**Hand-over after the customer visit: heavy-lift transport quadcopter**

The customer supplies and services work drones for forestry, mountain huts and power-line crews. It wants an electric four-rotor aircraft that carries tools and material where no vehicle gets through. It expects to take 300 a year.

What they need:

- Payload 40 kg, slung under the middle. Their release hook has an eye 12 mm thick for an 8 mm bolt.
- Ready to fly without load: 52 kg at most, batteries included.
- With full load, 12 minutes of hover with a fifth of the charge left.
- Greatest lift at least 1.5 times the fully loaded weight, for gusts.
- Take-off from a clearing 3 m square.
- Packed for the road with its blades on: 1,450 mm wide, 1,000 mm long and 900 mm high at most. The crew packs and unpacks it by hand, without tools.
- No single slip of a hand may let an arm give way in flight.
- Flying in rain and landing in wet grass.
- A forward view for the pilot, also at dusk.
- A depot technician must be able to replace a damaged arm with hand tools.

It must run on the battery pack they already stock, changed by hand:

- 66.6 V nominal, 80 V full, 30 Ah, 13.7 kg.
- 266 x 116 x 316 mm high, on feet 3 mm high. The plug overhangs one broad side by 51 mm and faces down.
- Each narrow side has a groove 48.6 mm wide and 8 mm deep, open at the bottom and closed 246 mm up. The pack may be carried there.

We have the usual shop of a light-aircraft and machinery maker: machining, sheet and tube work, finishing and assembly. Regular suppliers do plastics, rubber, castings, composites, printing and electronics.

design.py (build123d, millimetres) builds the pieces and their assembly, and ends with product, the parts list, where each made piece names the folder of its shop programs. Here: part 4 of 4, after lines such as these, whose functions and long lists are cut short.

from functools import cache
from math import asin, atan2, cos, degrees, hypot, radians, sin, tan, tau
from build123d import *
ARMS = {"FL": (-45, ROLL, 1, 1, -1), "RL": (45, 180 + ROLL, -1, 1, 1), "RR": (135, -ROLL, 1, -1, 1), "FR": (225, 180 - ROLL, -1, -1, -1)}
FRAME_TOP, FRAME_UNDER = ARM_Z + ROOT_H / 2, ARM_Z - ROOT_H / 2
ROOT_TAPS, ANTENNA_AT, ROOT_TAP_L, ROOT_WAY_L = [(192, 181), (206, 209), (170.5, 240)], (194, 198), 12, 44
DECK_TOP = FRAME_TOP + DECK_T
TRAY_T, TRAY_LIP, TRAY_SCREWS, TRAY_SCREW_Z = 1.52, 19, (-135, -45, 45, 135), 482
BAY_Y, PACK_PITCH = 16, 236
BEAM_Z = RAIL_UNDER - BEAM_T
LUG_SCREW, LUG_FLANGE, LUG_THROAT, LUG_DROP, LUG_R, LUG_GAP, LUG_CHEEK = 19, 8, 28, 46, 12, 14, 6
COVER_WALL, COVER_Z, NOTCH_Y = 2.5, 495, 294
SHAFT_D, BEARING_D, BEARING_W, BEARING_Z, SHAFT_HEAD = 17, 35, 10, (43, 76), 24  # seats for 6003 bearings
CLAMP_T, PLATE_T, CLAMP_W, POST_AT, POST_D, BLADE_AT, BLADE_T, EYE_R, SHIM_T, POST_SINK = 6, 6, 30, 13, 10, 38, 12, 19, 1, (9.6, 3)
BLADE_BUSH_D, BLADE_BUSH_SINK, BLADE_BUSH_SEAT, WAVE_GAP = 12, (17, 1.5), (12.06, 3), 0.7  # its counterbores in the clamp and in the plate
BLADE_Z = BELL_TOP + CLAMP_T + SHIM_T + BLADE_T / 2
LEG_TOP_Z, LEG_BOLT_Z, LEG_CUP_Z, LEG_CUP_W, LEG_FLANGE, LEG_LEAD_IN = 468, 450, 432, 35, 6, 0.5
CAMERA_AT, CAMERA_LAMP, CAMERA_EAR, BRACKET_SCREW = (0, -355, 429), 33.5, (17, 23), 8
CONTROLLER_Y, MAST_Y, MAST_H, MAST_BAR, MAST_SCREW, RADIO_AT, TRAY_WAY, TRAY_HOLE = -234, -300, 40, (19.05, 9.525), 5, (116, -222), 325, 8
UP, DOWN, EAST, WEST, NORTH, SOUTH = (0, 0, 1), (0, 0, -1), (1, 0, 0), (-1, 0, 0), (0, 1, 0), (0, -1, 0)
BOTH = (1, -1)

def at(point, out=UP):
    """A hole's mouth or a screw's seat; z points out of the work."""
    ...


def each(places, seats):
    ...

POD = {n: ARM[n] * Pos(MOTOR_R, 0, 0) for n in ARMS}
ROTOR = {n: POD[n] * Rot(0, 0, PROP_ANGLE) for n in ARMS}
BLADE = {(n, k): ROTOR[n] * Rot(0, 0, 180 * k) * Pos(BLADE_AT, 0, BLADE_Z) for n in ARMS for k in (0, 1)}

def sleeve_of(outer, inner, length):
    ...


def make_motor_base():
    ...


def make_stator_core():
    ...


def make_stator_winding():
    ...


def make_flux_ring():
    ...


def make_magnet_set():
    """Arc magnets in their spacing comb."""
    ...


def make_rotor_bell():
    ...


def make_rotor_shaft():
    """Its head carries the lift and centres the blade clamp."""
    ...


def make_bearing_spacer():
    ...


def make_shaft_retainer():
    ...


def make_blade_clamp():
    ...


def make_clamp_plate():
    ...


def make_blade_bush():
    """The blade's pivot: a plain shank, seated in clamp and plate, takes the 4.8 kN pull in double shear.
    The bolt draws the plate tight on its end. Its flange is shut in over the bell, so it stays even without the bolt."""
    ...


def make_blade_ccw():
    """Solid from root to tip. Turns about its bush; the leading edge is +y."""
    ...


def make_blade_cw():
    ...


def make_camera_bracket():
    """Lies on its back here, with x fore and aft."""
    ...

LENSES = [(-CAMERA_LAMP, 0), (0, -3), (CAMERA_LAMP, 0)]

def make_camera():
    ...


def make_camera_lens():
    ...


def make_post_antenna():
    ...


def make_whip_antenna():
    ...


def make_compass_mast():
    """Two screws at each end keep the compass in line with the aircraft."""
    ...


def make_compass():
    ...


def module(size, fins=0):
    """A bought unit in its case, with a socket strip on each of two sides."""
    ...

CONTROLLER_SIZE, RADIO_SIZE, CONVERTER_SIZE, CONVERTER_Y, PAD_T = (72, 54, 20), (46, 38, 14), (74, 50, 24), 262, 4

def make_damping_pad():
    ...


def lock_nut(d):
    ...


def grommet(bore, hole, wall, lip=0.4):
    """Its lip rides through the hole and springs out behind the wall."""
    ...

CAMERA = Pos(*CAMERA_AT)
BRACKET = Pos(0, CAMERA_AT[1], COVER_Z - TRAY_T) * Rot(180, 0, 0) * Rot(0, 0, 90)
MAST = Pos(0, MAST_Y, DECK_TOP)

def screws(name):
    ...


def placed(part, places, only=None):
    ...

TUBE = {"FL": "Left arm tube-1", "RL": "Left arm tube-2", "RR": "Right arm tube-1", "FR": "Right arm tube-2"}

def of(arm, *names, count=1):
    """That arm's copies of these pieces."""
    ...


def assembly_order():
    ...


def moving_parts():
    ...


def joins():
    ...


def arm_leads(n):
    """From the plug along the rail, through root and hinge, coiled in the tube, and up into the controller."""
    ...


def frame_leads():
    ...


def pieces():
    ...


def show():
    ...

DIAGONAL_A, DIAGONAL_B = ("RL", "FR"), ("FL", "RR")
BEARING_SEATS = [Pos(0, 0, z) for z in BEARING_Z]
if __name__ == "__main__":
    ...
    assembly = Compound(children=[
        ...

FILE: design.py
        *placed(make_motor_base(), POD),  # Motor base
        *placed(make_stator_core(), POD),  # Stator core
        *placed(make_stator_winding(), POD),  # Stator winding
        *placed(sleeve_of(BEARING_D, 22.9, BEARING_W), each(POD, BEARING_SEATS)),  # Bearing outer ring
        *placed(sleeve_of(22.8, SHAFT_D, BEARING_W), each(ROTOR, BEARING_SEATS)),  # Bearing inner ring
        *placed(make_bearing_spacer(), ROTOR),  # Bearing spacer
        *placed(make_rotor_shaft(), ROTOR),  # Rotor shaft
        *placed(make_shaft_retainer(), ROTOR),  # Shaft retainer
        *placed(make_rotor_bell(), ROTOR),  # Rotor bell
        *placed(make_flux_ring(), ROTOR),  # Flux ring
        *placed(make_magnet_set(), ROTOR),  # Rotor magnets
        *placed(make_blade_clamp(), ROTOR),  # Blade clamp
        *placed(make_clamp_plate(), ROTOR),  # Clamp plate
        *placed(sleeve_of(CLAMP_W, BLADE_BUSH_D + 0.2, SHIM_T), each(BLADE, [Pos(0, 0, -BLADE_T / 2 - SHIM_T), Pos(0, 0, BLADE_T / 2)])),  # Blade washer
        *placed(sleeve_of(24, 13, 0.5), each(BLADE, [Pos(0, 0, BLADE_T / 2 + SHIM_T)])),  # Blade spring washer
        *placed(make_blade_bush(), each(BLADE, [Pos(0, 0, -BLADE_Z)])),  # Blade bush
        *placed(make_blade_ccw(), BLADE, [(n, k) for n in DIAGONAL_B for k in (0, 1)]),  # Blade CCW
        *placed(make_blade_cw(), BLADE, [(n, k) for n in DIAGONAL_A for k in (0, 1)]),  # Blade CW
        Pos(0, CONTROLLER_Y, DECK_TOP) * make_damping_pad(),  # Damping pad-1
        Pos(0, CONTROLLER_Y, DECK_TOP + PAD_T) * module(CONTROLLER_SIZE),  # Flight controller-1
        Pos(*RADIO_AT, DECK_TOP) * module(RADIO_SIZE),  # Radio receiver-1
        Pos(-RADIO_AT[0], RADIO_AT[1], DECK_TOP) * module(RADIO_SIZE),  # Positioning receiver-1
        Pos(0, CONVERTER_Y, DECK_TOP) * module(CONVERTER_SIZE, 6),  # Converter-1
        MAST * make_compass_mast(),  # Compass mast-1
        MAST * Pos(0, 0, MAST_H) * make_compass(),  # Compass-1
        *placed(make_post_antenna(), [Pos(s * ANTENNA_AT[0], -ANTENNA_AT[1], FRAME_TOP) for s in BOTH]),  # Post antenna
        *placed(make_whip_antenna(), [at((s * ANTENNA_AT[0], -ANTENNA_AT[1], FRAME_UNDER - LEG_FLANGE), DOWN) for s in BOTH]),  # Whip antenna
        at((0, -TRAY_WAY, COVER_Z - TRAY_T), DOWN) * grommet(4.5, TRAY_HOLE, TRAY_T),  # Camera grommet-1
        BRACKET * make_camera_bracket(),  # Camera bracket-1
        *placed(lock_nut(3), [BRACKET * Pos(s * BRACKET_SCREW, 0, TRAY_T) for s in BOTH]),  # Bracket nut
        CAMERA * make_camera(),  # Camera-1
        *placed(make_camera_lens(), [CAMERA * at((x, -16, z), SOUTH) for x, z in LENSES]),  # Camera lens
        *screws("Clip screw"),  # Clip screw
        *screws("Rail screw"),  # Rail screw
        *screws("Cross screw"),  # Cross screw
        *screws("Root top screw"),  # Root top screw
        *screws("Beam screw"),  # Beam screw
        *screws("Lug screw"),  # Lug screw
        *screws("Load bolt"),  # Load bolt
        *screws("Board screw"),  # Board screw
        *screws("Socket screw"),  # Socket screw
        *screws("Lid screw"),  # Lid screw
        *screws("Guide screw"),  # Guide screw
        *screws("Leg socket screw"),  # Leg socket screw
        *screws("Leg bolt"),  # Leg bolt
        *screws("Joiner screw"),  # Joiner screw
        *screws("Brace clamp screw"),  # Brace clamp screw
        *screws("Brace screw"),  # Brace screw
        *screws("Hinge base screw"),  # Hinge base screw
        *screws("Hinge pin screw"),  # Hinge pin screw
        *screws("Catch screw"),  # Catch screw
        *screws("Drain screw"),  # Drain screw
        *screws("Sleeve screw"),  # Sleeve screw
        *screws("Mount clamp screw"),  # Mount clamp screw
        *screws("Anti-twist screw"),  # Anti-twist screw
        *screws("Motor screw"),  # Motor screw
        *screws("Retainer screw"),  # Retainer screw
        *screws("Blade clamp screw"),  # Blade clamp screw
        *screws("Blade bolt"),  # Blade bolt
        *screws("Controller case screw"),  # Controller case screw
        *screws("Saddle screw"),  # Saddle screw
        *screws("Controller foot screw"),  # Controller foot screw
        *screws("Cap screw"),  # Cap screw
        *screws("Deck corner screw"),  # Deck corner screw
        *screws("Deck screw"),  # Deck screw
        *screws("Battery latch screw"),  # Battery latch screw
        *screws("Mast screw"),  # Mast screw
        *screws("Compass screw"),  # Compass screw
        *screws("Cover screw"),  # Cover screw
        *screws("Window screw"),  # Window screw
        *screws("Tray screw"),  # Tray screw
        *screws("Bracket screw"),  # Bracket screw
        *screws("Camera screw"),  # Camera screw
    ])
    product = {
        "name": "Heavy-lift transport quadcopter",
        "yearly": 300,
        "pieces": pieces(),
        **moving_parts(),
        "joins": joins(),
        "bends": [[pad, TUBE[n]] for n in ARMS for pad in of(n, "Jaw pad", count=2)],
        "drives": [{"joint": f"rotor {n}", "by": of(n, "Stator core", "Rotor magnets"), "rated": 14.2, "peak": 24, "speed": 2800 * 6, "brake": False} for n in ARMS],
        "tools": [{"on": "Load bolt-1", "at": [0, BAY_Y, BEAM_Z - LUG_DROP], "payload_kg": 40}],
        "carries": [{"on": ["Load bolt-1"], "newtons": 400}],
        "balances": True,
        # Main rail, 66.6 V (80 V at most), 197 A hovering and 470 A at most: both packs in parallel, each behind its own fuse.
        #   The sockets' contacts plug straight into the distribution board; the packs face each other, so like poles lie on a diagonal.
        #   Each socket's data lead brings CAN, an interlock contact and ground to a data plug. A pack switches on, through its precharge, only while it is seated
        #   and hears the other at the same voltage, so an empty socket is dead and the aircraft can't start on one pack.
        #   Each motor: its own 150 A speed controller, two 8 AWG leads and a signal lead from an arm plug to a controller plug, three 10 AWG phase leads to the stator.
        #   No brakes or encoders. Each arm lamp: a two-core lead from its speed controller.
        # 12 V rail, 3 A: the converter, fed through the board's fuse by a four-core cable that also brings the 12 V back.
        #   Flight controller: twelve-core cable from the board (12 V, the camera's own fused 12 V, four throttle lines, bus voltage, the packs' CAN).
        #   Radio, positioning receiver, compass and camera: one multi-core lead each from the flight controller. Antennas: coaxial leads.
        # Stop: disarming by radio or loss of throttle stops the motors; each pack has its own switch.
        "cables": [lead for n in ARMS for lead in arm_leads(n)] + frame_leads(),
        "order": assembly_order(),
        "show": show(),
        "spec": {"grams": 58000, "volts": 66.6, "size": [None, None, 670],
                 "loads": [{"on": "Blade clamp-1", "newtons": 430, "way": list(UP)}]},  # one rotor's greatest thrust
    }
